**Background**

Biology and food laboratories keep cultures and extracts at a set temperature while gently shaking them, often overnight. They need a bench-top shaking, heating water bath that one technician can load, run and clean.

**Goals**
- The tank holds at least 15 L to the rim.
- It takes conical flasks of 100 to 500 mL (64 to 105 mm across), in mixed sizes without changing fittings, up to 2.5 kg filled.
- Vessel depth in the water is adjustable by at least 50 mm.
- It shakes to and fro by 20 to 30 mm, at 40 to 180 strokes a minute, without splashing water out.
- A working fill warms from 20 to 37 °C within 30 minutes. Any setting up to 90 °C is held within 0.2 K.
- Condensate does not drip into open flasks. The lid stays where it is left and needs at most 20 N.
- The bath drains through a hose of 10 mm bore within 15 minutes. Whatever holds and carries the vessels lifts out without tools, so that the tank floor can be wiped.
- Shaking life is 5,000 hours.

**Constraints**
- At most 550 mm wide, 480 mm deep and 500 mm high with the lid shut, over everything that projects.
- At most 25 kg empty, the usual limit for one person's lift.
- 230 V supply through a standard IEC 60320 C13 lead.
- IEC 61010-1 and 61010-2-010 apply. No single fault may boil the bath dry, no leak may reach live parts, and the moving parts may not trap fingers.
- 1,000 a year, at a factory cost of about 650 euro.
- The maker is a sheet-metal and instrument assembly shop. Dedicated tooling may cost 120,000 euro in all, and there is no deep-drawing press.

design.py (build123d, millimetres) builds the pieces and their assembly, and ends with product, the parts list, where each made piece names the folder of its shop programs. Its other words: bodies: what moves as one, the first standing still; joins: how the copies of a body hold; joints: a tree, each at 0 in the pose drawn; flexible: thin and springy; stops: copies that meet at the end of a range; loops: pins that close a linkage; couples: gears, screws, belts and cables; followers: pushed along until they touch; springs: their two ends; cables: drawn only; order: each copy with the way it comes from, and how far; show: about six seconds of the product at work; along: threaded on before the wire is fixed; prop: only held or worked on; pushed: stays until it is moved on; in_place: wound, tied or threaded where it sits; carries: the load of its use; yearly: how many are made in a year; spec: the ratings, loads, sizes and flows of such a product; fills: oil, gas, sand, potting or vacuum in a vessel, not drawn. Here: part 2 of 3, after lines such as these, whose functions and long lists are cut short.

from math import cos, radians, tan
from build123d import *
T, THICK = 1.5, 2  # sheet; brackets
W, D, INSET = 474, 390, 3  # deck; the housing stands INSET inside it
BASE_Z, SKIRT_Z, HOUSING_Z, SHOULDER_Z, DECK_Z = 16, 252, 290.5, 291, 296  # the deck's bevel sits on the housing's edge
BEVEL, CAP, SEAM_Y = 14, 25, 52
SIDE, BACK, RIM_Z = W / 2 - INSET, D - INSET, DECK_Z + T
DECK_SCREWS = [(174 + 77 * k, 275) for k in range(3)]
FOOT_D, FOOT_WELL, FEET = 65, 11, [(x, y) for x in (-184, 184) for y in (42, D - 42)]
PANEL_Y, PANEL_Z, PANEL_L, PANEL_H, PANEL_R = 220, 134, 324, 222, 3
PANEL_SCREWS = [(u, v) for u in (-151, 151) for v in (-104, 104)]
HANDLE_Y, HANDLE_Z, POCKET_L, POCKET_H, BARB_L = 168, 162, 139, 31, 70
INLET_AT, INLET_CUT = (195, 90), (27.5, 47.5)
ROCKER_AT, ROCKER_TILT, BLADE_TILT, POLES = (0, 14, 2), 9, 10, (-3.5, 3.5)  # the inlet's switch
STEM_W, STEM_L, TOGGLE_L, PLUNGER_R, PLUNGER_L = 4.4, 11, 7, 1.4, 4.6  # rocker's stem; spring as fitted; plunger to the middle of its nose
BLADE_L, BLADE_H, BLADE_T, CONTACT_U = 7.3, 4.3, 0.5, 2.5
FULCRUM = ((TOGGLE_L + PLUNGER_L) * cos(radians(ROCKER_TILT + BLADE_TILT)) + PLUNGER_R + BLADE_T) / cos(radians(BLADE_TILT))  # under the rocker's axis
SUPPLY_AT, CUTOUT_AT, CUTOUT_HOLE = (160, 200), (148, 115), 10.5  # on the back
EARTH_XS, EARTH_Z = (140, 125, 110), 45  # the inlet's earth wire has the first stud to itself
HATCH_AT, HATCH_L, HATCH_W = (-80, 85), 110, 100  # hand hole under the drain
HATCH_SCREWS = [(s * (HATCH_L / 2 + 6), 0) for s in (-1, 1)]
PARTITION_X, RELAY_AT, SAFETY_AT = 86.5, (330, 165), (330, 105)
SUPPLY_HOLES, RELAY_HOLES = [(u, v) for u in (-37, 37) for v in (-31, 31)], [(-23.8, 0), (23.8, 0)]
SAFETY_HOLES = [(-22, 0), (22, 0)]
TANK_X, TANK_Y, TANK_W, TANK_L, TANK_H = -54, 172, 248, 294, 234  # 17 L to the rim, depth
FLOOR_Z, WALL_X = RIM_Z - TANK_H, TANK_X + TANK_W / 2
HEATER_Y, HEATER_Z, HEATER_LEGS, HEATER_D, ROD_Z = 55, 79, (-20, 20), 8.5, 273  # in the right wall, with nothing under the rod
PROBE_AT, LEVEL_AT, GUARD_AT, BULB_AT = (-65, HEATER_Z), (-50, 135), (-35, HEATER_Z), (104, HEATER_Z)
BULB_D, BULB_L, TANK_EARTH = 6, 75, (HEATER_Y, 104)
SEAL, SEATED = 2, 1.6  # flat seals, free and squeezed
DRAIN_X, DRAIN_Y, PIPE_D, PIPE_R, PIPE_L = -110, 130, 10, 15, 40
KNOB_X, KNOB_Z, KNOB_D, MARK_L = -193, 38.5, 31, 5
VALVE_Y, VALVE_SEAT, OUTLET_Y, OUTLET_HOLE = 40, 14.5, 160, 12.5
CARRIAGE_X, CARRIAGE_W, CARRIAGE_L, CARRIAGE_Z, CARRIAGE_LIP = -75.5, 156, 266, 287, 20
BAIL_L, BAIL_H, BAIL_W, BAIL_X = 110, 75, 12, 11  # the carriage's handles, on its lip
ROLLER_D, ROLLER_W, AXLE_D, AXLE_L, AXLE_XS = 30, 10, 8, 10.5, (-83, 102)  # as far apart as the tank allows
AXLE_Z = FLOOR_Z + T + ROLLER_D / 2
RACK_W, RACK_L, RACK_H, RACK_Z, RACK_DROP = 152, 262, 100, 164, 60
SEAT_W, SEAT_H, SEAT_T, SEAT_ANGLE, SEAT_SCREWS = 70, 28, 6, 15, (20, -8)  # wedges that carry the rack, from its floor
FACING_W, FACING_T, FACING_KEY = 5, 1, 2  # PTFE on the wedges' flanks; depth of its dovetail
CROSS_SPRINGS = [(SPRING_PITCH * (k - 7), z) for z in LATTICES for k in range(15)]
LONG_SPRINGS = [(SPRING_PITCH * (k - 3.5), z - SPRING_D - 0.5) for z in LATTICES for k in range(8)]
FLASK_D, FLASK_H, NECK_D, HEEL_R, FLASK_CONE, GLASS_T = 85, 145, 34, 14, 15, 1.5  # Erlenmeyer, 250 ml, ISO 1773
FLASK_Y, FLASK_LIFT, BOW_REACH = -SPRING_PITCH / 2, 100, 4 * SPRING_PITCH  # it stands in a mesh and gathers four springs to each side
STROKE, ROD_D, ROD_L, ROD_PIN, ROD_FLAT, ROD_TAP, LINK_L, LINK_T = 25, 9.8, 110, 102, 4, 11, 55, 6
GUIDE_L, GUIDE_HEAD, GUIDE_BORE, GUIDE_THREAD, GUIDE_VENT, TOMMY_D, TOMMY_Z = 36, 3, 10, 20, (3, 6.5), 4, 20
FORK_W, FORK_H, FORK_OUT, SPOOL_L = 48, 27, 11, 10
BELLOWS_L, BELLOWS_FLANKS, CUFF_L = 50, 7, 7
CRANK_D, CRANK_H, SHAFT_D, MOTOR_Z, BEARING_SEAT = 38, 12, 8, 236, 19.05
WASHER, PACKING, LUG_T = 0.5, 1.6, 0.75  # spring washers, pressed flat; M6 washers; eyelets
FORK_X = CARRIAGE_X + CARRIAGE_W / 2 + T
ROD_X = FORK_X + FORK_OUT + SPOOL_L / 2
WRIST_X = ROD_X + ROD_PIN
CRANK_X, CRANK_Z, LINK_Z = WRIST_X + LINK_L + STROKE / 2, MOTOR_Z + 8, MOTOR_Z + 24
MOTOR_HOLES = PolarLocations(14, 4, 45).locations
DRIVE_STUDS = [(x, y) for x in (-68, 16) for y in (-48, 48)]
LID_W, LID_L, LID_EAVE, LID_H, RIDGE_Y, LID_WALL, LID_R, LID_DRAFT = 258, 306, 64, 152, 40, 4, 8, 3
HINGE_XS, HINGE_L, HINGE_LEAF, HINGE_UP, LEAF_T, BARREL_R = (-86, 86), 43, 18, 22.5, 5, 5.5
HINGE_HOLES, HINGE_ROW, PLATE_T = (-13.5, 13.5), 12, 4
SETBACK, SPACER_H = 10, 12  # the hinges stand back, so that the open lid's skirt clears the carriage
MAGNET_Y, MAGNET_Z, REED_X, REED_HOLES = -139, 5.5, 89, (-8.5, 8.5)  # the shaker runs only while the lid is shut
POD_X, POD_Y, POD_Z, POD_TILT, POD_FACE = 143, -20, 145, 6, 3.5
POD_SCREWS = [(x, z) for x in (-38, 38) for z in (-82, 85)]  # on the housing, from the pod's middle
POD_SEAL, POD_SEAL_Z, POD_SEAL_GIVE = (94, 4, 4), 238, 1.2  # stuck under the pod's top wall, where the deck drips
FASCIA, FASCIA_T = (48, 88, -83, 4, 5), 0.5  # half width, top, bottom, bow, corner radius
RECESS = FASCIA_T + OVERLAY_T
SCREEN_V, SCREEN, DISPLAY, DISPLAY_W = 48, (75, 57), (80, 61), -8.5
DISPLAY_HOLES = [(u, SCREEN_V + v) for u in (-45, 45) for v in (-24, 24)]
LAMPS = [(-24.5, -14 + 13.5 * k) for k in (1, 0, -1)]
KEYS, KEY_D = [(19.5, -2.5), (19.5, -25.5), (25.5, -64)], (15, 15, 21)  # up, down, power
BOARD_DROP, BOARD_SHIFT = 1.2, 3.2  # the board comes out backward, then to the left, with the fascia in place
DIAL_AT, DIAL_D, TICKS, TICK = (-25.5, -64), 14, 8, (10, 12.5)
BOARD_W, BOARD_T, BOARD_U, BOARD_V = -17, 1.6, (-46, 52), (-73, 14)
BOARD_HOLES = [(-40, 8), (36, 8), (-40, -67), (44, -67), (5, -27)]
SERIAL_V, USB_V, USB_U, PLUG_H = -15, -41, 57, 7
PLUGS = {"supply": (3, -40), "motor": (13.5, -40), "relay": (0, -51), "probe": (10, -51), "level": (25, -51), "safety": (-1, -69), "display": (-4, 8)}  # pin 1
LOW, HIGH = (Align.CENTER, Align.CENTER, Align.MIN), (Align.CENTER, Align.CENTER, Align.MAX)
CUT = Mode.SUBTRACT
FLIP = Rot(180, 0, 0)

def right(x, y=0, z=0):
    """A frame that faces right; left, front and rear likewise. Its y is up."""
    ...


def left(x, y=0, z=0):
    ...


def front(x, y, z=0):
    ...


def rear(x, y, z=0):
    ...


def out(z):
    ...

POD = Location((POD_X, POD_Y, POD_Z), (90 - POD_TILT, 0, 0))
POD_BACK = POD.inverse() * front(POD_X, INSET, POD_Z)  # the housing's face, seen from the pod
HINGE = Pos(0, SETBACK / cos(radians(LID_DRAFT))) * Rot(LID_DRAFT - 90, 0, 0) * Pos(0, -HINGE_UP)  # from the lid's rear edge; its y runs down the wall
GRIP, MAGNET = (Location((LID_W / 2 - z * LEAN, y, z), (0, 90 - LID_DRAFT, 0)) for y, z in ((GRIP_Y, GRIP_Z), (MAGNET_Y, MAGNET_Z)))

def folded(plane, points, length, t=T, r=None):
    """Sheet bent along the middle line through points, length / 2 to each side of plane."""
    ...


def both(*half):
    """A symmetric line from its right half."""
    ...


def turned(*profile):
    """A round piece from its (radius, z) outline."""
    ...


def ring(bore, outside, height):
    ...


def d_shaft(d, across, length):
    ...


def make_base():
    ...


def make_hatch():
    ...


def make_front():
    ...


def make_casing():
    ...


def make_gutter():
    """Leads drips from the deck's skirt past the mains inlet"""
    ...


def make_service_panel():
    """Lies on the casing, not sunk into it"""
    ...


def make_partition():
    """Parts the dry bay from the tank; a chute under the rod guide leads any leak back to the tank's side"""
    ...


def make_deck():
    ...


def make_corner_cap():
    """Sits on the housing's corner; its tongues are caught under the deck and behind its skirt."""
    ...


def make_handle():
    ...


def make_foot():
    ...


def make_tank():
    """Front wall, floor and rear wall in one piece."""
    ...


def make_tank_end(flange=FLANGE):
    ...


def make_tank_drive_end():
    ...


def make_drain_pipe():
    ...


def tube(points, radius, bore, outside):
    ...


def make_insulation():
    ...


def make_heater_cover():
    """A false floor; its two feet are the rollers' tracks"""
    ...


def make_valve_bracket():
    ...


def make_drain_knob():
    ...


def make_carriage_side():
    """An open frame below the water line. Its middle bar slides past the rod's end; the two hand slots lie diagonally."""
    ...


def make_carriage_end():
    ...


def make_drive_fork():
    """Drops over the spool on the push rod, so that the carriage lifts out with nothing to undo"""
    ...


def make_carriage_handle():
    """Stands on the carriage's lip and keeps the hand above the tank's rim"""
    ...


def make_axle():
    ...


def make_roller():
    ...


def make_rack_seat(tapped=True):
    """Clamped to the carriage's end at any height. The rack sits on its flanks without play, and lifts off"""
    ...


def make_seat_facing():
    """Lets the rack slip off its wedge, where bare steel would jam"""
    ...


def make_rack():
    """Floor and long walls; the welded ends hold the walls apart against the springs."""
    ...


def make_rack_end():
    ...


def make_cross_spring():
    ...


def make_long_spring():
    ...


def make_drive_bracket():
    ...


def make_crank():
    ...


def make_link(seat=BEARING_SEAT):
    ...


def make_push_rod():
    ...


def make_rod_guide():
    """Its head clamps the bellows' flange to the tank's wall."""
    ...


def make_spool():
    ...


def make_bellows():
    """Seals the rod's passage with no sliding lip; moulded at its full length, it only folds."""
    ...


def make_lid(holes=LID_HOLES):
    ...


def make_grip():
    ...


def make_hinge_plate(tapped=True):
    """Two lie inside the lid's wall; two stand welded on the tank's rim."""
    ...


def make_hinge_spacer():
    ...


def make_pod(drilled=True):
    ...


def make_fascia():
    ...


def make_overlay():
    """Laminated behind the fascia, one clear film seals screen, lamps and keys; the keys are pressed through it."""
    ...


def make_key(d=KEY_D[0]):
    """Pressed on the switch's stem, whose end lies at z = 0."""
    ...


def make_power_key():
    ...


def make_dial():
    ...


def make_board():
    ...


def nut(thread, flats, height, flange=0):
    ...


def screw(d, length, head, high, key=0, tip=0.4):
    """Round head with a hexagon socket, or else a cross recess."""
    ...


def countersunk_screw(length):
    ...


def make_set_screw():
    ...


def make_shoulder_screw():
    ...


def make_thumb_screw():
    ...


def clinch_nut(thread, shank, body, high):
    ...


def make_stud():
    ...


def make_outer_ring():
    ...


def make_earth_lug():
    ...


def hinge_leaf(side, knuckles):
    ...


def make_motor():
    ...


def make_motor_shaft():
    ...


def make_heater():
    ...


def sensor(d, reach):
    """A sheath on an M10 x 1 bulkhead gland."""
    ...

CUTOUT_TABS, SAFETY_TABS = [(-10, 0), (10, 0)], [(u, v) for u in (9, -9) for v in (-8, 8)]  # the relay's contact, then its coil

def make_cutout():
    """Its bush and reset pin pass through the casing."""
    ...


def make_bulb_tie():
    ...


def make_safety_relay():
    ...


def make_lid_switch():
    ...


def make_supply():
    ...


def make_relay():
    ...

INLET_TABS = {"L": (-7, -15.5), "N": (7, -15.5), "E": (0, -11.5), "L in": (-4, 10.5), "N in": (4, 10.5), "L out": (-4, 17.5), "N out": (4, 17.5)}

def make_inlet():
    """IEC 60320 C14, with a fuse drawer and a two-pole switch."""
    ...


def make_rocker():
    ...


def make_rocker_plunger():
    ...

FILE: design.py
def make_contact_blade():
    """A see-saw that tips as the plunger passes its fulcrum; the rocker's stem meets its ears and breaks a stuck contact."""
    return folded(Plane.XZ, both((BLADE_L / 2, BLADE_H), (BLADE_L / 2, BLADE_T / 2)), 4, BLADE_T)


def barb(start):
    """A tail 20 long for hose of 10 mm bore."""
    return turned((0, 0), (5, 0), (5, start + 14), (5.6, start + 14), (4.6, start + 20), (0, start + 20))


def make_valve():
    with BuildPart() as valve:
        add(turned((0, -11), (11, -11), (11, VALVE_SEAT), (6, VALVE_SEAT), (6, 21), (0, 21)))
        with Locations(FLIP, right(0)):
            add(barb(11))
            Cylinder(3.5, 31, align=LOW, mode=CUT)
        Sphere(7.05, rotation=(0, 0, 180), mode=CUT)
        Cylinder(3.03, 21, align=LOW, mode=CUT)
    return valve.part


def make_valve_ball():
    with BuildPart() as ball:
        Sphere(7, rotation=(0, 0, 180))
        Cylinder(3, 22, align=LOW)
        add(d_shaft(6, 4.5, 30))
        with Locations(FLIP * out(-3.4), right(0)):
            Cylinder(3.4, 12, align=LOW, mode=CUT)
    return ball.part


def make_outlet():
    with BuildPart() as outlet:
        add([nut(0, 17, 4), barb(4), FLIP * barb(8)])
        Cylinder(6, 8, align=HIGH)
        Cylinder(3.5, 60, mode=CUT)
    return outlet.part


def make_display():
    with BuildPart() as display:
        with Locations((0, SCREEN_V)):
            Box(*DISPLAY, -RECESS - DISPLAY_W - 0.3, align=LOW)
            Box(*SCREEN, -RECESS - DISPLAY_W, align=LOW)  # touch glass
            Box(98, 61, BOARD_T, align=HIGH)
        with Locations(*DISPLAY_HOLES):
            Hole(1.7)
    return display.part


def make_switch():
    return Box(6, 6, 3.5, align=LOW) - out(2.2) * Cylinder(1.85, 2, align=LOW)


def make_limiter():
    return Box(9.8, 11, 7, align=LOW) - out(2) * Cylinder(3.05, 5, align=LOW)


def make_limiter_shaft():
    return out(2.1) * Cylinder(3, 10, align=LOW) + out(12) * d_shaft(6, 4.5, 8)


def make_lamp():
    with BuildPart() as lamp:
        Cylinder(2.5, 16, align=LOW)
        fillet(lamp.edges().sort_by(Axis.Z)[-1], 2)
    return lamp.part


def make_serial_socket():
    with BuildPart() as socket:
        with Locations((-4.6, 0)):
            Box(10, 30.8, 12.5, align=LOW)
        with BuildSketch(right(0, 0, 6.2)) as shell:
            Polygon(*both((7.1, -3.9), (8.5, 3.9)), align=None)
            fillet(shell.vertices(), 2)
            with Locations(*[(1.385 * k, -1.42 if k % 2 else 1.42) for k in range(-4, 5)]):
                Circle(0.55, mode=CUT)
        extrude(amount=6.5)
        with Locations(*[right(0, v, 6.2) for v in (-12.5, 12.5)]):  # jack posts, 4-40
            add(nut(2.8, 4.75, 6.2))
    return socket.part


def make_usb_socket():
    with BuildPart() as socket:
        with Locations((-8.25, 0)):
            Box(16.5, 12, 11, align=LOW)
        with BuildSketch(right(0, 0, 5.5)):
            Rectangle(8.5, 7.8)
            Rectangle(5.6, 3.2, mode=CUT)
        extrude(amount=-9, mode=CUT)
    return socket.part


def make_flask():
    with BuildPart() as flask:
        for inset, mode in ((0, Mode.ADD), (GLASS_T, CUT)):
            neck, corner = NECK_D / 2 - inset, FLASK_D / 2 - HEEL_R + (HEEL_R - inset) * tan(radians(45 + FLASK_CONE / 2))
            shoulder = inset + (corner - neck) / tan(radians(FLASK_CONE))
            with BuildSketch(Plane.XZ) as half:
                Polygon((0, inset), (corner, inset), (neck, shoulder), (neck, FLASK_H), (0, FLASK_H), align=None)
                fillet(half.vertices().sort_by(Axis.X)[-1], HEEL_R - inset)
            revolve(axis=Axis.Z, mode=mode)
    return flask.part


# Places

TANK, CARRIAGE = Pos(TANK_X, TANK_Y), Pos(CARRIAGE_X, TANK_Y)
LID, RACK, MOTOR = TANK * out(RIM_Z), CARRIAGE * out(RACK_Z), Pos(CRANK_X, TANK_Y, MOTOR_Z)
FLASK = RACK * Pos(0, FLASK_Y, T)
DRY = right(WALL_X + T, TANK_Y)  # the dry face of the tank's right wall
HALVES = [Rot(0, 0, 0), Rot(0, 0, 180)]
HINGES = [LID * Pos(x, LID_L / 2) * HINGE for x in HINGE_XS]
PLATE_SEATS = Pos(0, -HINGE_ROW, -SETBACK - LID_WALL - PLATE_T), Location((0, HINGE_ROW, -PLATE_T), 180)
AXLES = [CARRIAGE * face(x, s * CARRIAGE_L / 2, AXLE_Z) for face, s in ((front, 1), (rear, -1)) for x in AXLE_XS]
SEATS = [RACK * half * rear(0, CARRIAGE_L / 2 - SEAT_T) for half in HALVES]
HEIGHT_SCREWS = [p * Pos(0, z, SEAT_T + T + WASHER) for p in SEATS for z in SEAT_SCREWS]
ROD_END = left(ROD_X, TANK_Y, ROD_Z)
BELLOWS = left(WALL_X + (SEAL - SEATED) / 2, TANK_Y, ROD_Z)
HEATER_GLANDS = [DRY * Pos(HEATER_Y + u, HEATER_Z) for u in HEATER_LEGS]
SENSOR_GLANDS, BULB_GLAND = [DRY * Pos(*at) for at in (PROBE_AT, LEVEL_AT, GUARD_AT)], DRY * Pos(*BULB_AT)
ROD_GLAND, WET = DRY * Pos(0, ROD_Z), out(-T - SEATED)
CUTOUT, BULB = front(CUTOUT_AT[0], BACK - T, CUTOUT_AT[1]), HEATER_GLANDS[1] * Pos(0, (HEATER_D + BULB_D) / 2, -115)
REED = Pos(REED_X, TANK_Y + MAGNET_Y, DECK_Z - T) * FLIP
PADS = [TANK * p for p in (*[out(z) * wall for wall in (front(0, -TANK_L / 2 - T), rear(0, TANK_L / 2 + T), left(-TANK_W / 2 - T)) for z in (120, 220)],
                           right(TANK_W / 2 + T, 0, 202), *[Pos(0, y, FLOOR_Z - T) * FLIP for y in (-99, 60)])]
EARTHS = [*[front(x, BACK - T, EARTH_Z) for x in EARTH_XS], left(SIDE, PANEL_Y, 60), DRY * Pos(*TANK_EARTH)]
SCREW_SEATS = [Pos(*at, FOOT_WELL) * FLIP for at in FEET] + [LID * GRIP * FLIP * out(LID_WALL)]
DECK_STUDS = [Pos(CRANK_X + x, TANK_Y + y, DECK_Z - T) * FLIP for x, y in DRIVE_STUDS] + [REED * Pos(0, v) for v in REED_HOLES]
PINS = [Pos(WRIST_X + LINK_L, TANK_Y), Pos(WRIST_X, TANK_Y)]  # crank, wrist
PANEL, HATCH = right(SIDE, PANEL_Y, PANEL_Z), Pos(*HATCH_AT, BASE_Z) * FLIP
SUPPLY, INLET = front(SUPPLY_AT[0], BACK - T, SUPPLY_AT[1]), rear(INLET_AT[0], BACK, INLET_AT[1])
PIVOT = INLET * Pos(ROCKER_AT)
ROCKER = PIVOT * Rot(0, -ROCKER_TILT, 0)
PLUNGERS, BLADES = [ROCKER * Pos(0, v, -TOGGLE_L) for v in POLES], [PIVOT * Location((0, v, -FULCRUM), (0, BLADE_TILT, 0)) for v in POLES]
RELAY, SAFETY = right(PARTITION_X, *RELAY_AT), right(PARTITION_X, *SAFETY_AT)
VALVE, OUTLET = front(KNOB_X, VALVE_Y, KNOB_Z), left(-SIDE, OUTLET_Y, KNOB_Z)
BOARD = POD * out(BOARD_W)
SWITCHES, LIMITER = [BOARD * Pos(*at) for at in KEYS], BOARD * Pos(*DIAL_AT)
TANK_HOSE = [(DRAIN_X, DRAIN_Y - PIPE_L + 18, 0), (DRAIN_X, VALVE_Y, 0), (KNOB_X + 13, VALVE_Y, 0)]
OUTLET_HOSE = [(KNOB_X, VALVE_Y + 13, 0), (KNOB_X, VALVE_Y + 45, 0), (KNOB_X + 33, OUTLET_Y, 0), (10 - SIDE, OUTLET_Y, 0)]
HOSE_CLAMPS = [rear(DRAIN_X, DRAIN_Y - PIPE_L + 6, KNOB_Z), VALVE * right(16), VALVE * FLIP * out(16), OUTLET * FLIP * out(13), ROD_END * out(0.5 - CUFF_L)]


def copies(piece, places):
    return [place * piece for place in places]


if __name__ == "__main__":
    tapping, short_tapping = screw(2.9, 9.5, 5.5, 2.4, tip=2.3), screw(2.9, 6.5, 5.5, 2.4, tip=2.3)
    fixed_leaf, moving_leaf = hinge_leaf(1, [(0, 30)]), hinge_leaf(-1, [(-18.35, 6.3), (18.35, 6.3)])
    assembly = Compound(children=[
        Location() * make_base(),  # Base-1
        Location() * make_front(),  # Front-1
        Location() * make_casing(),  # Casing-1
        Location() * make_partition(),  # Partition-1
        Location() * make_deck(),  # Deck-1
        INLET * Pos(0, 32) * make_gutter(),  # Gutter-1
        PANEL * make_service_panel(),  # Service panel-1
        HATCH * make_hatch(),  # Hatch-1
        *copies(make_corner_cap(), [Location((s * (W / 2 - CAP), CAP, 0), (0, 0, a)) for s, a in ((-1, 180), (1, 270))]),  # Corner cap
        *copies(make_handle(), [left(-SIDE, HANDLE_Y, HANDLE_Z), right(SIDE + T, HANDLE_Y, HANDLE_Z)]),  # Pocket handle
        *copies(make_foot(), [Pos(*at) for at in FEET]),  # Foot
        *copies(clinch_nut(6, 8.7, 11, 4), [Pos(*at, BASE_Z + T) for at in FEET]),  # Foot nut
        *copies(ring(6.4, 12, PACKING), SCREW_SEATS + EARTHS),  # Washer
        *copies(screw(6, 12, 10.5, 3.3, 4), [p * out(PACKING) for p in SCREW_SEATS[:4]]),  # Foot screw
        SCREW_SEATS[4] * out(PACKING) * screw(6, 20, 10.5, 3.3, 4),  # Grip screw-1
        *copies(short_tapping, [PANEL * Pos(*at, T) for at in PANEL_SCREWS] + [HATCH * Pos(*at, T) for at in HATCH_SCREWS]),  # Panel screw
        *copies(short_tapping, [face(s * W / 2, *at) for face, s in ((right, 1), (left, -1)) for at in DECK_SCREWS]),  # Deck screw
        TANK * make_tank(),  # Tank-1
        TANK * HALVES[1] * Pos(TANK_W / 2, 0) * make_tank_end(),  # Tank end-1
        TANK * Pos(TANK_W / 2, 0) * make_tank_drive_end(),  # Tank drive end-1
        *copies(make_insulation(), PADS),  # Insulation
        TANK * make_heater_cover(),  # Heater cover-1
        DRY * Pos(HEATER_Y, HEATER_Z) * WET * FLIP * make_heater(),  # Heater-1
        *copies(ring(14, 22, SEAL), [p * out(-T - (SEAL + SEATED) / 2) for p in HEATER_GLANDS]),  # Heater seal
        *copies(nut(14, 21, 7), HEATER_GLANDS),  # Heater nut
        SENSOR_GLANDS[0] * WET * FLIP * sensor(6, 80),  # Probe-1
        SENSOR_GLANDS[1] * WET * FLIP * sensor(10, 14),  # Level sensor-1
        SENSOR_GLANDS[2] * WET * FLIP * sensor(6, 50),  # Limit probe-1
        BULB_GLAND * out(SEATED) * sensor(6, 18),  # Capillary gland-1
        *copies(ring(10, 18, SEAL), [p * out(-T - (SEAL + SEATED) / 2) for p in SENSOR_GLANDS] + [BULB_GLAND * out((SEATED - SEAL) / 2)]),  # Sensor seal
        *copies(nut(10, 16, 5), SENSOR_GLANDS + [p * FLIP * out(T) for p in (BULB_GLAND, CUTOUT)]),  # Sensor nut
        CUTOUT * make_cutout(),  # Thermal cutout-1
        BULB * Cylinder(BULB_D / 2, BULB_L),  # Cutout phial-1
        *copies(make_bulb_tie(), [BULB * out(s * BULB_L / 3) for s in (-1, 1)]),  # Phial tie
        *copies(make_stud(), EARTHS + DECK_STUDS),  # Stud
        *copies(nut(4, 7, 4.6, 10), [p * out(PACKING + LUG_T) for p in EARTHS] + [p * out(THICK) for p in DECK_STUDS]),  # Flange nut
        *copies(make_earth_lug(), [p * out(PACKING) for p in EARTHS]),  # Earth lug
        Pos(DRAIN_X, DRAIN_Y, FLOOR_Z) * make_drain_pipe(),  # Drain pipe-1
        Pos(KNOB_X, VALVE_Y - VALVE_SEAT, BASE_Z + T) * make_valve_bracket(),  # Valve bracket-1
        VALVE * make_valve(),  # Drain valve-1
        VALVE * make_valve_ball(),  # Valve ball-1
        front(KNOB_X, INSET, KNOB_Z) * make_drain_knob(),  # Drain knob-1
        front(KNOB_X, INSET + 12.5, KNOB_Z) * ring(10.1, 11.3, 4),  # Knob ring-1
        OUTLET * make_outlet(),  # Outlet-1
        *copies(nut(12, 17, 4), [VALVE * out(VALVE_SEAT + THICK), OUTLET * FLIP * out(T)]),  # Panel nut
        out(KNOB_Z) * tube(TANK_HOSE, 35, 9.5, 14),  # Tank hose-1
        out(KNOB_Z) * tube(OUTLET_HOSE, 26, 9.5, 14),  # Outlet hose-1
        *copies(ring(13.4, 15, 6), HOSE_CLAMPS),  # Hose clamp
        *copies(make_carriage_side(), [CARRIAGE * half * Pos(CARRIAGE_W / 2, 0) for half in HALVES]),  # Carriage side
        *copies(make_carriage_end(), [CARRIAGE * front(0, y) for y in (CARRIAGE_L / 2 + T, -CARRIAGE_L / 2)]),  # Carriage end
        Pos(FORK_X, TANK_Y, ROD_Z) * make_drive_fork(),  # Drive fork-1
        *copies(make_carriage_handle(), [CARRIAGE * half * Pos(CARRIAGE_W / 2 + BAIL_X, 0, CARRIAGE_Z) for half in HALVES]),  # Carriage handle
        *copies(make_axle(), AXLES),  # Axle
        *copies(make_roller(), [p * out(AXLE_L / 2) for p in AXLES]),  # Roller
        *copies(screw(4, 10, 7.6, 2.2, 2.5), [p * FLIP * out(T) for p in AXLES]),  # Axle screw
        RACK * make_rack(),  # Rack-1
        *copies(make_rack_end(), [RACK * half * rear(0, RACK_L / 2 - THICK) for half in HALVES]),  # Rack end
        *copies(make_cross_spring(), [RACK * right(T - RACK_W / 2, *at) for at in CROSS_SPRINGS]),  # Cross spring
        *copies(make_long_spring(), [RACK * rear(x, THICK - RACK_L / 2, z) for x, z in LONG_SPRINGS]),  # Long spring
        FLASK * make_flask(),  # Flask-1
        *copies(make_rack_seat(), SEATS),  # Rack seat
        *copies(make_seat_facing(), [p * flank for p in SEATS for flank in (out(0), Location((0, 0, FACING_W), (0, 180, 0)))]),  # Seat facing
        *copies(make_thumb_screw(), HEIGHT_SCREWS),  # Height screw
        *copies(ring(5.3, 10, WASHER), [p * out(-WASHER) for p in HEIGHT_SCREWS]),  # Spring washer
        Pos(ROD_X, TANK_Y, ROD_Z) * FLIP * make_push_rod(),  # Push rod-1
        ROD_END * out(SPOOL_L / 2) * make_spool(),  # Spool-1
        ROD_GLAND * WET * Rot(0, 0, 90) * make_rod_guide(),  # Rod guide-1
        BELLOWS * make_bellows(),  # Bellows-1
        ROD_GLAND * nut(GUIDE_THREAD, 30, 10),  # Guide nut-1
        MOTOR * make_drive_bracket(),  # Drive bracket-1
        MOTOR * make_motor(),  # Motor-1
        MOTOR * make_motor_shaft(),  # Motor shaft-1
        *copies(screw(3, 8, 5.6, 2.4), [MOTOR * p * out(THICK) for p in MOTOR_HOLES]),  # Motor screw
        Pos(CRANK_X, TANK_Y, CRANK_Z) * make_crank(),  # Crank-1
        right(CRANK_X + 13, TANK_Y, CRANK_Z + CRANK_H / 2) * make_set_screw(),  # Set screw-1
        Pos(WRIST_X + LINK_L / 2, TANK_Y, LINK_Z) * make_link(),  # Link-1
        *copies(make_outer_ring(), [p * out(LINK_Z) for p in PINS]),  # Outer ring
        *copies(ring(6, 10.2, LINK_T), [p * out(LINK_Z) for p in PINS]),  # Inner ring
        PINS[0] * out(CRANK_Z + CRANK_H) * ring(6.2, 10, 3.8),  # Spacer-1
        *copies(make_shoulder_screw(), [PINS[0] * out(CRANK_Z + CRANK_H), PINS[1] * out(ROD_Z - ROD_FLAT) * FLIP, ROD_END]),  # Shoulder screw
        LID * make_lid(),  # Lid-1
        LID * GRIP * make_grip(),  # Grip-1
        LID * MAGNET * Cylinder(4, 4, align=LOW),  # Lid magnet-1
        *copies(make_hinge_spacer(), [p * Pos(0, -HINGE_ROW) for p in HINGES]),  # Hinge spacer
        *copies(make_hinge_plate(), [p * seat for seat in PLATE_SEATS for p in HINGES]),  # Hinge plate
        *copies(fixed_leaf, HINGES),  # Fixed leaf
        *copies(moving_leaf, HINGES),  # Moving leaf
        *copies(countersunk_screw(25), [p * Pos(u, -HINGE_ROW, LEAF_T) for p in HINGES for u in HINGE_HOLES]),  # Hinge screw
        *copies(countersunk_screw(10), [p * Pos(u, HINGE_ROW, LEAF_T) for p in HINGES for u in HINGE_HOLES]),  # Short hinge screw
        SUPPLY * make_supply(),  # Power supply-1
        *copies(screw(3, 5, 5.6, 2.4), [SUPPLY * Pos(*at, -T) * FLIP for at in SUPPLY_HOLES]),  # Supply screw
        RELAY * make_relay(),  # Relay-1
        *copies(screw(4.2, 9.5, 8, 3.5, tip=3.3), [RELAY * Pos(*at, 3) for at in RELAY_HOLES]),  # Relay screw
        SAFETY * make_safety_relay(),  # Safety relay-1
        REED * make_lid_switch(),  # Lid switch-1
        *copies(short_tapping, [SAFETY * Pos(*at, 2) for at in SAFETY_HOLES]),  # Safety relay screw
        INLET * make_inlet(),  # Mains inlet-1
        ROCKER * make_rocker(),  # Rocker-1
        *copies(ring(2, 2.6, TOGGLE_L), PLUNGERS),  # Rocker spring
        *copies(make_rocker_plunger(), PLUNGERS),  # Rocker plunger
        *copies(make_contact_blade(), BLADES),  # Contact blade
        POD * make_pod(),  # Pod-1
        front(POD_X, INSET + POD_SEAL_GIVE, POD_SEAL_Z) * Box(*POD_SEAL, align=LOW),  # Pod seal-1
        *copies(tapping, [POD * POD_BACK * Pos(*at, -T) * FLIP for at in POD_SCREWS]),  # Pod screw
        POD * out(-FASCIA_T) * make_fascia(),  # Fascia-1
        POD * out(-RECESS) * make_overlay(),  # Overlay-1
        POD * out(DISPLAY_W) * make_display(),  # Display-1
        *copies(short_tapping, [POD * Pos(*at, DISPLAY_W - BOARD_T) * FLIP for at in DISPLAY_HOLES]),  # Display screw
        BOARD * out(-BOARD_T) * make_board(),  # Board-1
        *copies(tapping, [BOARD * Pos(*at, -BOARD_T) * FLIP for at in BOARD_HOLES]),  # Board screw
        *copies(make_switch(), SWITCHES),  # Switch
        *copies(Cylinder(1.75, 12.3, align=HIGH), [p * out(15) for p in SWITCHES]),  # Switch stem
        *copies(make_key(), [p * out(15) for p in SWITCHES[:2]]),  # Key
        SWITCHES[2] * out(15) * make_power_key(),  # Power key-1
        LIMITER * make_limiter(),  # Limiter-1
        LIMITER * make_limiter_shaft(),  # Limiter shaft-1
        LIMITER * out(20) * make_dial(),  # Dial-1
        *copies(make_lamp(), [BOARD * Pos(*at) for at in LAMPS]),  # Lamp
        BOARD * Pos(BOARD_U[1], SERIAL_V) * make_serial_socket(),  # Serial socket-1
        BOARD * Pos(USB_U, USB_V) * make_usb_socket(),  # USB socket-1
    ])


def spot(place, *at):
    return list((place * Pos(*(at or (0, 0, 0)))).position)


def way(place, sign=1):
    return list(place.z_axis.direction * sign)


def each(name, last, first=1):
    return [f"{name}-{k}" for k in range(first, last + 1)]


def made(material, finish, *names, **more):
    return {name: {"folder": name.lower().replace(" ", "_"), "material": material, "finish": finish, **more} for name in names}


def unit(name, material, finish, grams, *threads):
    return {"bought": name, "material": material, "finish": finish, "grams": grams, "threads": list(threads)}


def thread(male, d, pitch, z0, z1, at=(0, 0)):
    return {"male": male, "d": d, "pitch": pitch, "from": [*at, z0], "to": [*at, z1]}


def put(names, side=None, travel=30):
    return {"put": [names] if isinstance(names, str) else names, **({"from": side, "travel": travel} if side else {})}


def hinge(name, on, place, **more):
    return {"name": name, "type": "hinge", "on": on, "moves": name, "at": spot(place), "axis": way(place), **more}


def slide(name, on, place, travel, **more):
    return {**hinge(name, on, place, range=travel, **more), "type": "slide"}


def act(name, joint, grip, at, by, *curve, hold="Base-1"):
    return {"act": name, "joint": joint, "from": curve[0][0], "to": curve[-1][0], "grip": grip, "at": at, "hold": hold, "by": by, "curve": curve, "source": "worked"}


def wire(colour, start, *stations, d=2.4):
    """A lead that leaves start along its z, passes the stations along theirs, and enters the last against its z."""
    through = [["frame", spot(p), way(p)] for p in (start, *stations[:-1])] + [["frame", spot(stations[-1]), way(stations[-1], -1)]]
    return {"d": d, "finish": f"{colour} rubber", "through": through}


def plug(name, pin):
    return BOARD * Pos(*PLUGS[name], -BOARD_T - PLUG_H) * Pos(2.5 * pin, 0) * FLIP


UP, DOWN, RIGHT, LEFT, FRONT, REAR = [0, 0, 1], [0, 0, -1], [1, 0, 0], [-1, 0, 0], [0, -1, 0], [0, 1, 0]
FACE, BEHIND, LID_BACK, HAND = way(POD), way(POD, -1), way(HINGE), spot(LID * GRIP, 0, 0, 30)
LID_OPEN, LID_STOP, LIFT, RACK_LIFT = 105, 145, 240, 140
BOWED = [*[f"Cross spring-{k}" for k, (y, z) in enumerate(CROSS_SPRINGS, 1) if abs(y - FLASK_Y) < BOW_REACH],
         *[f"Long spring-{k}" for k, (x, z) in enumerate(LONG_SPRINGS, 1) if abs(x) < BOW_REACH]]
TAB = {name: INLET * Pos(*at, -32) * FLIP for name, at in INLET_TABS.items()}
TERMINAL = {name: SUPPLY * Pos(41, -33 + 9.5 * k, 19.5) for k, name in enumerate("LNE-+")}
RELAY_PIN = [RELAY * Pos(u, v, 18) for u in (24, -24) for v in (-13, 13)]
HEATER_TAB = [p * WET * out(36) for p in HEATER_GLANDS]
LUG = [p * rear(0, 17, PACKING + 2) for p in EARTHS]
CUTOUT_TAB, SAFETY_TAB = [CUTOUT * Pos(*at, 38) for at in CUTOUT_TABS], [SAFETY * Pos(*at, 36) for at in SAFETY_TABS]
HOSE_ENDS = 2 * ["Tank hose-1"] + 2 * ["Outlet hose-1"] + ["Bellows-1"]
KEY_NAMES = {"up": "Key-1", "down": "Key-2", "power": "Power key-1"}
STAINLESS, WHITE, TEAL = "stainless steel 304", "#f2f2f2 paint", "#2b9aa3 plastic"
MOTOR_UNIT = "DC gear motor with encoder, planetary 27:1, 36 x 104, 12 V 24 W, 200 rpm, 0.9 N m"
HINGE_UNIT = "torque hinge 43 x 36, stainless, 1.2 N m, for M4"
VALVE_UNIT = "angle ball valve DN7, PTFE seats, panel mount M12x1, barbs for 10 mm hose, 120 C"
INLET_UNIT = "IEC appliance inlet with switch and fuse, C14, 10 A, snap-in, 1.5 mm, fuse 5 x 20 T5A"
SWITCH_UNIT = "tactile switch 6 x 6 x 15, surface mount, 2.6 N"
LIMITER_UNIT = "PCB potentiometer 9 mm, 10k linear, D shaft, 20 high"

product = {
    "name": "Shaking heating water bath, 17 L",
    "yearly": 1000,
    "pieces": {
        **made("steel DC01", WHITE, "Base", "Front", "Casing", "Partition", "Service panel", "Hatch", "Valve bracket", "Gutter"),
        **made(STAINLESS, "brushed stainless steel", "Deck", "Tank", "Tank end", "Tank drive end", "Heater cover", "Drain pipe", "Carriage side", "Carriage end",
               "Rack", "Rack end", "Push rod", "Drive bracket", "Hinge plate", "Axle", "Drive fork", "Carriage handle", "Rack seat", "Hinge spacer"),
        **made("ABS", "#55565e plastic", "Corner cap"),
        **made("ABS", "black plastic", "Pocket handle", "Dial"),
        **made("PA6-GF30", "black plastic", "Drain knob"),
        **made("ABS V0", TEAL, "Pod", "Key", "Power key"),
        **made("PC", "clear", "Lid"),
        **made("PET", "white plastic", "Fascia"),
        "Overlay": {**made("PET", "clear", "Overlay")["Overlay"], "flexible": True},
        **made("rubber EPDM", "grey rubber", "Bellows"),
        **made("acetal (POM)", "black plastic", "Grip"),
        **made("PVDF", "white plastic", "Roller", "Rod guide", "Spool"),
        **made("rubber NBR", "black rubber", "Foot"),
        **made("felt", "grey felt", "Insulation"),
        **made("aluminium 6061-T6", "aluminium", "Link"),
        **made("free-cutting steel 11SMnPb30", "zinc steel", "Crank"),
        **made("FR4", "green plastic", "Board"),
        **made(STAINLESS, "brushed stainless steel", "Cross spring", "Long spring", flexible=True),  # slender coils that bow round a vessel
        **{name: {"bought": "TAPPING 2.9x9.5", "finish": "stainless steel"} for name in ("Pod screw", "Board screw")},
        **{name: {"bought": "TAPPING 2.9x6.5", "finish": "stainless steel"} for name in ("Panel screw", "Deck screw", "Display screw", "Safety relay screw")},
        **{name: {"bought": size, "finish": "stainless steel"} for name, size in {
            "Relay screw": "TAPPING 4.2x9.5", "Foot screw": "ISO7380 M6x12", "Grip screw": "ISO7380 M6x20", "Axle screw": "ISO7380 M4x10",
            "Hinge screw": "ISO10642 M4x25", "Motor screw": "ISO7045 M3x8", "Supply screw": "ISO7045 M3x5", "Set screw": "ISO4026 M5x10",
            "Washer": "ISO7089 M6", "Foot nut": "CLINCH M6", "Heater nut": "ISO4035 M14x1.5",
            "Sensor nut": "ISO4035 M10x1", "Guide nut": "ISO4035 M20x1.5", "Short hinge screw": "ISO10642 M4x10"}.items()},
        "Spring washer": {"bought": "DIN137 M5", "finish": "stainless steel"},
        "Outer ring": {"bought": "BEARING 626"},
        "Inner ring": {"bought": "BEARING 626"},
        "Lid magnet": unit("samarium cobalt disc magnet 8 x 4, 250 C", "samarium cobalt", "nickel", 1.7),
        "Pod seal": unit("self-adhesive closed-cell EPDM foam strip 4 x 4, 94 long", "foam", "black rubber", 0.3),
        "Seat facing": unit("PTFE strip 28 x 5 x 3 with dovetail back, cut to drawing", "PTFE", "white plastic", 0.7),
        "Lid switch": unit("reed switch, normally open, flange mount, 32 x 20 x 7, 105 C", "pa6", "black plastic", 6),
        **{name: unit(f"flat sealing washer {size} x 2, EPDM", "rubber EPDM", "black rubber", 0.6)
           for name, size in (("Heater seal", "14 x 22"), ("Sensor seal", "10 x 18"))},
        "Height screw": unit("knurled thumb screw M5 x 10, low, head 20 x 4, stainless", STAINLESS, "stainless steel", 11, thread(True, 5, 0.8, 0, -10)),
        **{name: unit("silicone hose 9.5 x 14", "silicone", "white rubber", 15) for name in ("Tank hose", "Outlet hose")},
        "Hose clamp": unit("stepless ear hose clamp 14 mm, stainless", STAINLESS, "stainless steel", 2),
        "Knob ring": {**unit("spring clip ring for a 10 mm knob hub, 4 wide", "spring steel", "blackened steel", 0.6), "flexible": True},
        "Stud": unit("weld stud M4 x 10, ISO 13918 PT, stainless", STAINLESS, "stainless steel", 1, thread(True, 4, 0.7, 1, 10)),
        "Flange nut": unit("serrated flange nut M4, stainless", STAINLESS, "stainless steel", 1.5, thread(False, 4, 0.7, 0, 4.6)),
        "Panel nut": unit("thin panel nut M12x1, hexagon 17, 4 thick, stainless", STAINLESS, "stainless steel", 4, thread(False, 12, 1, 0, 4)),
        "Shoulder screw": unit("shoulder screw 6 x 10, M5, ISO 7379, stainless", STAINLESS, "stainless steel", 6, thread(True, 5, 0.8, 0, -9.5)),
        "Spacer": unit("spacer sleeve 6.2 x 10 x 3.8, steel", "steel", "zinc steel", 1.5),
        "Earth lug": unit("insulated crimp eyelet for M4, 1.5 mm2", "copper", "tin", 0.8),
        "Heater": unit("tubular heating element 230 V 800 W, water, U 40 x 195, stainless M14 glands", STAINLESS, "stainless steel", 170,
                       *[thread(True, 14, 1.5, 0, -15, (u, 0)) for u in HEATER_LEGS]),
        "Probe": unit("temperature probe Pt100, 6 x 80, four-wire, M10x1 bulkhead gland", STAINLESS, "stainless steel", 30, thread(True, 10, 1, 0, -13)),
        "Level sensor": unit("optical liquid level sensor 5 V, M10x1 bulkhead gland, 125 C", "PSU", "clear", 8, thread(True, 10, 1, 0, -13)),
        "Limit probe": unit("temperature probe NTC 10k, 6 x 50, M10x1 bulkhead gland, 150 C", STAINLESS, "stainless steel", 24, thread(True, 10, 1, 0, -13)),
        "Thermal cutout": unit("capillary thermal cut-out 130 C, manual reset, 250 V 16 A, M10x1 bush", "phenolic", "black plastic", 55, thread(True, 10, 1, 0, -9)),
        "Cutout phial": unit("stainless phial 6 x 75, sold on the cut-out's capillary", STAINLESS, "stainless steel", 9),
        "Capillary gland": unit("stuffing gland M10x1, sold on the cut-out's capillary", STAINLESS, "stainless steel", 18, thread(True, 10, 1, 0, -13)),
        "Phial tie": {**unit("stainless steel cable tie 4.6 wide", STAINLESS, "stainless steel", 0.5), "flexible": True},
        "Safety relay": unit("power relay 250 V 30 A, normally open, coil 12 V 1 W, flange mount, 6.3 tabs", "pbt", "black plastic", 33),
        "Drain valve": unit(VALVE_UNIT, "stainless steel 316", "stainless steel", 70, thread(True, 12, 1, VALVE_SEAT, 21)),
        "Valve ball": unit(VALVE_UNIT, "stainless steel 316", "stainless steel", 12),
        "Outlet": unit("bulkhead hose barb union for 10 mm hose, M12x1, stainless", "stainless steel 316", "stainless steel", 24, thread(True, 12, 1, 0, -8)),
        "Motor": unit(MOTOR_UNIT, "steel and zinc", "steel", 379, *[thread(False, 3, 0.5, 0, -7, spot(p)[:2]) for p in MOTOR_HOLES]),
        "Motor shaft": unit(MOTOR_UNIT, "steel C45", "steel", 11),
        "Fixed leaf": unit(HINGE_UNIT, STAINLESS, "stainless steel", 45),
        "Moving leaf": unit(HINGE_UNIT, STAINLESS, "stainless steel", 27),
        "Power supply": unit("enclosed power supply 12 V 50 W, 4.2 A, 99 x 82 x 30, M3 inserts 4 deep", "aluminium", "aluminium", 230,
                             *[thread(False, 3, 0.5, 0, 4, at) for at in SUPPLY_HOLES]),
        "Relay": unit("solid state relay 10 A, 24 to 380 V AC, control 3 to 32 V DC", "potted plastic on aluminium", "white plastic", 103),

        "Mains inlet": unit(INLET_UNIT, "pa6", "black plastic", 27),
        "Rocker": unit(INLET_UNIT, "pc", "red plastic", 1.5),
        "Rocker plunger": unit(INLET_UNIT, "pa6", "white plastic", 0.04),
        "Contact blade": unit(INLET_UNIT, "brass", "silver", 0.25),
        "Rocker spring": unit("compression spring, wire 0.3, outer 2.6, free length 10, 8 coils, 0.85 N/mm, sold in the inlet", "spring steel", "steel", 0.04),
        "Display": unit("3.5 inch colour touch display module, serial, 12 V 0.8 W", "glass and FR4", "#16383c plastic", 50),
        "Switch": unit(SWITCH_UNIT, "pa6", "black plastic", 0.3),
        "Switch stem": unit(SWITCH_UNIT, "pa6", "black plastic", 0.15),
        "Limiter": unit(LIMITER_UNIT, "zinc steel", "zinc steel", 2),
        "Limiter shaft": unit(LIMITER_UNIT, "pa6", "black plastic", 0.6),
        "Lamp": unit("LED 5 mm, green, on a 7.5 mm spacer", "epoxy", "#5fb030 plastic", 0.4),
        "Serial socket": unit("D-sub socket DE-9, right angle, for a board, with 4-40 jack posts", "steel and PBT", "nickel", 8),
        "USB socket": unit("USB-B socket, right angle, for a board", "steel and PBT", "nickel", 3),
        "Flask": {**unit("Erlenmeyer flask 250 ml, narrow neck, 85 x 145, ISO 1773", "borosilicate glass 3.3", "clear", 100), "prop": True},
    },
    "bodies": {
        "frame": [],
        "lid": ["Lid-1", "Grip-1", "Washer-5", "Grip screw-1", *each("Moving leaf", 2), *each("Hinge plate", 2), *each("Hinge screw", 4),
                *each("Hinge spacer", 2), "Lid magnet-1"],
        "crank": ["Motor shaft-1", "Crank-1", "Set screw-1", "Spacer-1", "Inner ring-1", "Shoulder screw-1"],
        "link": ["Link-1", *each("Outer ring", 2)],
        "shake": ["Push rod-1", "Shoulder screw-2", "Inner ring-2", "Spool-1", "Shoulder screw-3", "Bellows-1", "Hose clamp-5"],
        "carriage": [*each("Carriage side", 2), *each("Carriage end", 2), "Drive fork-1", *each("Carriage handle", 2), *each("Axle", 4), *each("Axle screw", 4)],
        "rack": [*each("Rack seat", 2), *each("Seat facing", 4), *each("Spring washer", 4), *each("Height screw", 4)],  # each height screw turns to slacken the clamp
        "rack lift": ["Rack-1", *each("Rack end", 2), *each("Cross spring", len(CROSS_SPRINGS)), *each("Long spring", len(LONG_SPRINGS))],
        "flask": ["Flask-1"],
        **{f"roller {k}": [f"Roller-{k}"] for k in range(1, 5)},
        "drain": ["Valve ball-1", "Drain knob-1", "Knob ring-1"],
        "dial": ["Limiter shaft-1", "Dial-1"],
        "mains": ["Rocker-1", *each("Rocker spring", 2)],
        **{f"{name} {k}": [f"{piece}-{k}"] for name, piece in (("plunger", "Rocker plunger"), ("blade", "Contact blade")) for k in (1, 2)},
        **{name: [key, f"Switch stem-{k}"] for k, (name, key) in enumerate(KEY_NAMES.items(), 1)},
    },
    "joins": [  # the screws of motor, crank, link, axles and feet also have threadlocker
        *[[name, "Base-1", "weld"] for name in ("Front-1", "Casing-1", "Partition-1", "Valve bracket-1")],  # spot welds
        *[[name, "Partition-1", "weld"] for name in ("Front-1", "Casing-1")], ["Gutter-1", "Casing-1", "weld"],
        ["Front-1", "Casing-1", "weld"],  # TIG, as are tank, deck, rack and carriage
        *[[name, "Tank-1", "weld"] for name in ("Tank end-1", "Tank drive end-1", "Drain pipe-1", *each("Hinge plate", 4, 3))],
        *[[name, "Deck-1", "weld"] for name in ("Tank-1", "Tank end-1", "Tank drive end-1")],
        *[[name, "Rack-1", "weld"] for name in each("Rack end", 2)],
        *[[side, end, "weld"] for side in each("Carriage side", 2) for end in each("Carriage end", 2)], ["Drive fork-1", "Carriage side-1", "weld"],
        *[[f"Carriage handle-{k}", f"Carriage side-{k}", "weld"] for k in (1, 2)],
        *[[stud, sheet, "weld"] for stud, sheet in zip(each("Stud", 11), 3 * ["Casing-1"] + ["Service panel-1", "Tank drive end-1"] + 6 * ["Deck-1"])],  # stud welds
        *[[name, "Base-1", "press"] for name in each("Foot nut", 4)],  # clinched
        *[[tie, name, "tie"] for tie in each("Phial tie", 2) for name in ("Heater-1", "Cutout phial-1")],
        *[[name, "Link-1", "glue"] for name in each("Outer ring", 2)],  # retaining compound
        *[[key, stem, "press"] for key, stem in zip(KEY_NAMES.values(), each("Switch stem", 3))],
        ["Dial-1", "Limiter shaft-1", "press"], ["Drain knob-1", "Valve ball-1", "press"], ["Knob ring-1", "Drain knob-1", "clamp"],
        ["Pocket handle-1", "Casing-1", "snap"], ["Pocket handle-2", "Service panel-1", "snap"], ["Mains inlet-1", "Casing-1", "snap"],
        *[[pad, wall, "glue"] for pad, wall in zip(each("Insulation", 9), 4 * ["Tank-1"] + 2 * ["Tank end-1"] + ["Tank drive end-1"] + 2 * ["Tank-1"])],
        ["Overlay-1", "Fascia-1", "glue"], ["Overlay-1", "Pod-1", "glue"], ["Pod seal-1", "Pod-1", "glue"],
        ["Lid magnet-1", "Lid-1", "glue"],  # neutral-cure silicone
        *[[f"Seat facing-{k}", f"Rack seat-{(k + 1) // 2}", "press"] for k in range(1, 5)],
        ["Heater cover-1", "Tank-1", "rests"],
        *[[name, "Board-1", "solder"] for name in (*each("Switch", 3), *each("Lamp", 3), "Limiter-1", "Serial socket-1", "USB socket-1")],
        *[[hose, tail, "press"] for hose, tail in zip(HOSE_ENDS, ("Drain pipe-1", "Drain valve-1", "Drain valve-1", "Outlet-1"))],
        *[[clamp, hose, "clamp"] for clamp, hose in zip(each("Hose clamp", 5), HOSE_ENDS)],
    ],
    "joints": [
        hinge("lid", "frame", HINGES[0] * left(0, 0, BARREL_R), range=[0, LID_STOP], holds_by=["Fixed leaf-1", "Moving leaf-1"]),
        hinge("crank", "frame", MOTOR),  # speed control and the stop at a stall are left to firmware
        hinge("link", "crank", PINS[0] * out(LINK_Z)),
        slide("shake", "frame", ROD_GLAND, [0, STROKE]),
        slide("carriage", "shake", RACK, [0, LIFT], comes_out=True, holds_by="hand", after={"lid": LID_OPEN}),
        slide("rack", "carriage", RACK, [-RACK_DROP, 0], holds_by=["Spring washer-1", "Carriage end-1"], after={"lid": LID_OPEN, "carriage": LIFT}),
        slide("rack lift", "rack", RACK, [0, RACK_LIFT], comes_out=True, lifts_off=True, after={"lid": LID_OPEN}),
        slide("flask", "rack lift", FLASK, [0, FLASK_LIFT], loose=True, after={"lid": LID_OPEN}),
        *[hinge(f"roller {k}", "carriage", p * out(AXLE_L / 2)) for k, p in enumerate(AXLES, 1)],
        hinge("drain", "frame", VALVE, range=[0, 90], holds_by=["Drain valve-1", "Valve ball-1"]),  # 0 is open, 90 shut
        hinge("dial", "frame", LIMITER, range=[-140, 140], holds_by=["Limiter-1", "Limiter shaft-1"]),
        hinge("mains", "frame", PIVOT * rear(0, 0), range=[0, 2 * ROCKER_TILT], holds_by=["Mains inlet-1", "Rocker-1"]),  # 0 is on
        *[hinge(f"blade {k}", "frame", p * front(0, 0), range=[0, 2 * BLADE_TILT]) for k, p in enumerate(BLADES, 1)],
        *[slide(f"plunger {k}", "mains", p, [-0.2, 1]) for k, p in enumerate(PLUNGERS, 1)],
        *[slide(name, "frame", p * FLIP, [0, 0.25]) for name, p in zip(KEY_NAMES, SWITCHES)],
    ],
    "loops": [{"between": ["link", "shake"], "at": spot(PINS[1] * out(LINK_Z)), "axis": UP}],
    "couples": [{"follows": f"roller {k}", "drive": "shake", "friction": True, "between": [f"Roller-{k}", "Heater cover-1"]} for k in range(1, 5)],
    "followers": [*[{"joint": f"blade {k}", "between": [f"Contact blade-{k}", "Rocker-1"], "pushed": True} for k in (1, 2)],
                  *[{"joint": f"plunger {k}", "between": [f"Rocker plunger-{k}", f"Contact blade-{k}"], "toward": -1} for k in (1, 2)]],
    "stops": [{"joint": "lid", "at": 0, "between": ["Lid-1", "Tank-1"]}, {"joint": "lid", "at": LID_STOP, "between": ["Lid-1", "Deck-1"]},
              *[{"joint": "rack", "at": at, "between": [name, "Carriage end-1"]} for at, name in zip((0, -RACK_DROP), each("Height screw", 2))],
              {"joint": "rack lift", "at": 0, "between": ["Rack end-1", "Seat facing-1"]}, {"joint": "flask", "at": 0, "between": ["Flask-1", "Rack-1"]}],
    "springs": [
        *[{"copy": f"Cross spring-{k}", "from": ["rack lift", spot(RACK, T - RACK_W / 2, y, z)], "to": ["rack lift", spot(RACK, RACK_W / 2 - T, y, z)]}
          for k, (y, z) in enumerate(CROSS_SPRINGS, 1)],
        *[{"copy": f"Long spring-{k}", "from": ["rack lift", spot(RACK, x, THICK - RACK_L / 2, z)], "to": ["rack lift", spot(RACK, x, RACK_L / 2 - THICK, z)]}
          for k, (x, z) in enumerate(LONG_SPRINGS, 1)],
        *[{"copy": f"Rocker spring-{k}", "from": [f"plunger {k}", spot(p)], "to": ["mains", spot(p, 0, 0, TOGGLE_L)]} for k, p in enumerate(PLUNGERS, 1)],
        {"copy": "Bellows-1", "from": ["shake", spot(BELLOWS, 0, 0, BELLOWS_L)], "to": ["frame", spot(BELLOWS)]},
    ],
    "cables": [
        wire("brown", TAB["L"], TAB["L in"]), wire("blue", TAB["N"], TAB["N in"]),
        wire("brown", TAB["L out"], TERMINAL["L"]), wire("blue", TAB["N out"], TERMINAL["N"]),
        wire("brown", TAB["L out"], CUTOUT_TAB[1]), wire("brown", CUTOUT_TAB[0], SAFETY_TAB[0]), wire("brown", SAFETY_TAB[1], RELAY_PIN[0]),
        wire("brown", RELAY_PIN[1], HEATER_TAB[0]), wire("blue", HEATER_TAB[1], TAB["N out"]),
        *[{**wire("grey", *ends, d=1.5), "finish": "stainless steel"} for ends in (  # the cut-out's capillary
            (CUTOUT * Pos(0, -16, 30), BULB_GLAND * out(SEATED + 18)), (BULB_GLAND * out(SEATED - 22) * FLIP, BULB * out(BULB_L / 2)))],
        wire("green", TAB["E"], LUG[0]), wire("green", LUG[4], EARTHS[4] * Pos(0, 20, 25), LUG[1]), wire("green", TERMINAL["E"], LUG[2]), wire("green", LUG[3], LUG[2]),
        *[wire(colour, plug(name, pin), end, d=1.6) for name, ends in (("supply", (TERMINAL["+"], TERMINAL["-"])), ("relay", RELAY_PIN[2:]))
          for pin, (colour, end) in enumerate(zip(("red", "black"), ends))],
        *[wire(colour, plug("motor", pin), MOTOR * Pos(2 * pin - 5, -7, -108.5) * FLIP, d=1.4)
          for pin, colour in enumerate(("red", "white", "orange", "black", "yellow", "grey"))],
        *[wire("grey", gland * WET * out(22), plug(*pin), d=3.5) for gland, pin in zip(SENSOR_GLANDS, (("probe", 1), ("level", 1), ("safety", 3.5)))],
        *[wire(colour, plug("safety", pin), SAFETY_TAB[2 + pin], d=1.6) for pin, colour in enumerate(("red", "black"))],
        *[wire("white", REED * front(-11 + 2 * pin, -16, 3.5), plug("safety", 5 + pin), d=1.4) for pin in (0, 1)],
        wire("grey", BOARD * Pos(*PLUGS["display"], PLUG_H), POD * front(0, SCREEN_V - 30.5, DISPLAY_W - BOARD_T / 2)),
    ],
    "order": [
        {"group": "drive", "steps": [
            put("Drive bracket-1"), put(["Motor-1", "Motor shaft-1"], DOWN), put(each("Motor screw", 4), UP, 70), put("Crank-1", UP, 70), put("Set screw-1", RIGHT),
            {"group": "link", "steps": [put("Link-1"), *[put([f"Outer ring-{k}", f"Inner ring-{k}"], UP) for k in (1, 2)]]},
            put("Spacer-1", UP, 50), put("@link", UP, 50), put("Shoulder screw-1", UP, 60)]},
        {"group": "tank", "steps": [
            put("Tank-1"), put("Tank end-1", LEFT), put("Tank drive end-1", RIGHT), put("Drain pipe-1", DOWN), put(each("Hinge plate", 4, 3), UP),
            put("Deck-1", DOWN, 300), put("Stud-5", RIGHT, 200), put(each("Stud", 11, 6), DOWN, 300),
            *[put(name, RIGHT) for name in ("Washer-10", "Earth lug-5", "Flange nut-5")],
            {"group": "guide", "steps": [put("Rod guide-1"), put("Bellows-1", LEFT)]},
            {"put": ["@guide"], "path": [[-45, 0, 0], [0, 0, 70]]}, put("Guide nut-1", RIGHT, 45),
            {"put": ["Push rod-1"], "path": [[90, 0, 0], [0, 0, -260]]}, *[put(name, LEFT) for name in ("Hose clamp-5", "Spool-1", "Shoulder screw-3")],
            {"put": ["@drive"], "path": [[0, 0, -60], [170, 0, 0]]}, put("Lid switch-1", DOWN, 70),
            put([*each("Flange nut", 11, 6), "Shoulder screw-2"], DOWN, 70), *[put(each("Insulation", 9)[k::2], DOWN, 260) for k in (1, 0)]]},
        {"group": "board", "steps": [
            put("Board-1"), *[put([f"Switch-{k}", f"Switch stem-{k}"], FACE) for k in (1, 2, 3)], put(["Limiter-1", "Limiter shaft-1"], FACE),
            put([*each("Lamp", 3), "Serial socket-1", "USB socket-1"], FACE), put([*KEY_NAMES.values()], FACE)]},
        {"group": "pod", "steps": [
            put("Pod-1"), put("Overlay-1", FACE), put("Fascia-1", FACE), put("Display-1", BEHIND, 45),
            {"put": ["@board"], "path": [[BOARD_DROP * v for v in BEHIND], [-BOARD_SHIFT, 0, 0], [45 * v for v in BEHIND]]},
            put([*each("Display screw", 4), *each("Board screw", 5)], BEHIND, 45), put("Dial-1", FACE), put("Pod seal-1", BEHIND, 45)]},
        {"group": "rack", "steps": [
            put("Rack-1"), put("Rack end-1", REAR), put("Rack end-2", FRONT),
            put(each("Long spring", 16, 9), UP, 70), put(each("Cross spring", 30, 16), UP, 70), put(each("Long spring", 8), UP), put(each("Cross spring", 15), UP)]},
        {"group": "carriage", "steps": [
            put("Carriage end-1"), put(each("Carriage side", 2), FRONT), put("Carriage end-2", FRONT), put("Drive fork-1", RIGHT), put(each("Carriage handle", 2), UP),
            *[put(each(name, last, last - 1), side) for last, inside, outside in ((2, FRONT, REAR), (4, REAR, FRONT))
              for name, side in (("Roller", inside), ("Axle", inside), ("Axle screw", outside))],
            put(each("Rack seat", 2), UP, 150),
            *[put(each(name, last, last - 1), side) for last, side in ((2, REAR), (4, FRONT)) for name in ("Spring washer", "Height screw")],
            *[put(each("Seat facing", last, last - 1), side) for last, side in ((2, FRONT), (4, REAR))]]},
        {"group": "lid", "steps": [
            put("Lid-1"), put("Grip-1", way(GRIP)), put("Washer-5", way(GRIP, -1)), put("Grip screw-1", way(GRIP, -1)), put(each("Hinge plate", 2), FRONT),
            put("Lid magnet-1", way(MAGNET)), put(each("Hinge spacer", 2), LID_BACK),
            *[put([f"Fixed leaf-{k}", f"Moving leaf-{k}"], LID_BACK) for k in (1, 2)], put(each("Hinge screw", 4), LID_BACK)]},
        {"group": "rocker", "steps": [put("Rocker-1"), *[put(each(name, 2), way(ROCKER, -1)) for name in ("Rocker spring", "Rocker plunger")]]},
        {"group": "inlet", "steps": [put(["Mains inlet-1", *each("Contact blade", 2)]), put("@rocker", REAR)]},  # it comes so from its maker
        {"group": "knob", "steps": [put("Drain knob-1"), put("Knob ring-1", REAR)]},
        {"group": "panel", "steps": [put("Service panel-1"), *[put(name, LEFT) for name in ("Stud-4", "Washer-9", "Earth lug-4", "Flange nut-4")]]},
        put("Base-1"), put([*each("Foot nut", 4), "Valve bracket-1", "Partition-1"], UP), put("Casing-1", REAR, 400), put("Gutter-1", REAR),
        put("Front-1", FRONT, 60), put(each("Stud", 3), FRONT),
        put(each("Foot", 4), DOWN), put(each("Washer", 4), DOWN), put(each("Foot screw", 4), DOWN),
        put(["Relay-1", "Safety relay-1"], RIGHT, 160), put([*each("Relay screw", 2), *each("Safety relay screw", 2)], RIGHT, 160),
        put(["Power supply-1", "Thermal cutout-1"], FRONT), put([*each("Supply screw", 4), "Sensor nut-5"], REAR),
        put("@inlet", REAR, 40), put(each("Washer", 8, 6), FRONT), put(each("Earth lug", 3), FRONT), put(each("Flange nut", 3), FRONT),
        put(["Pocket handle-1", "Outlet-1"], LEFT), put("Panel nut-2", RIGHT),
        put(["Drain valve-1", "Valve ball-1"], REAR), put("Panel nut-1", FRONT), put("@knob", FRONT),
        {"put": ["Outlet hose-1"], "in_place": "threaded"}, {"put": each("Hose clamp", 4, 3), "along": "Outlet hose-1"},  # clamps are slid on first
        put("@pod", FRONT), put(each("Pod screw", 4), REAR), put(each("Corner cap", 2), UP, 50),
        put("@tank", UP, 300), put(each("Deck screw", 3), RIGHT), put(each("Deck screw", 6, 4), LEFT),
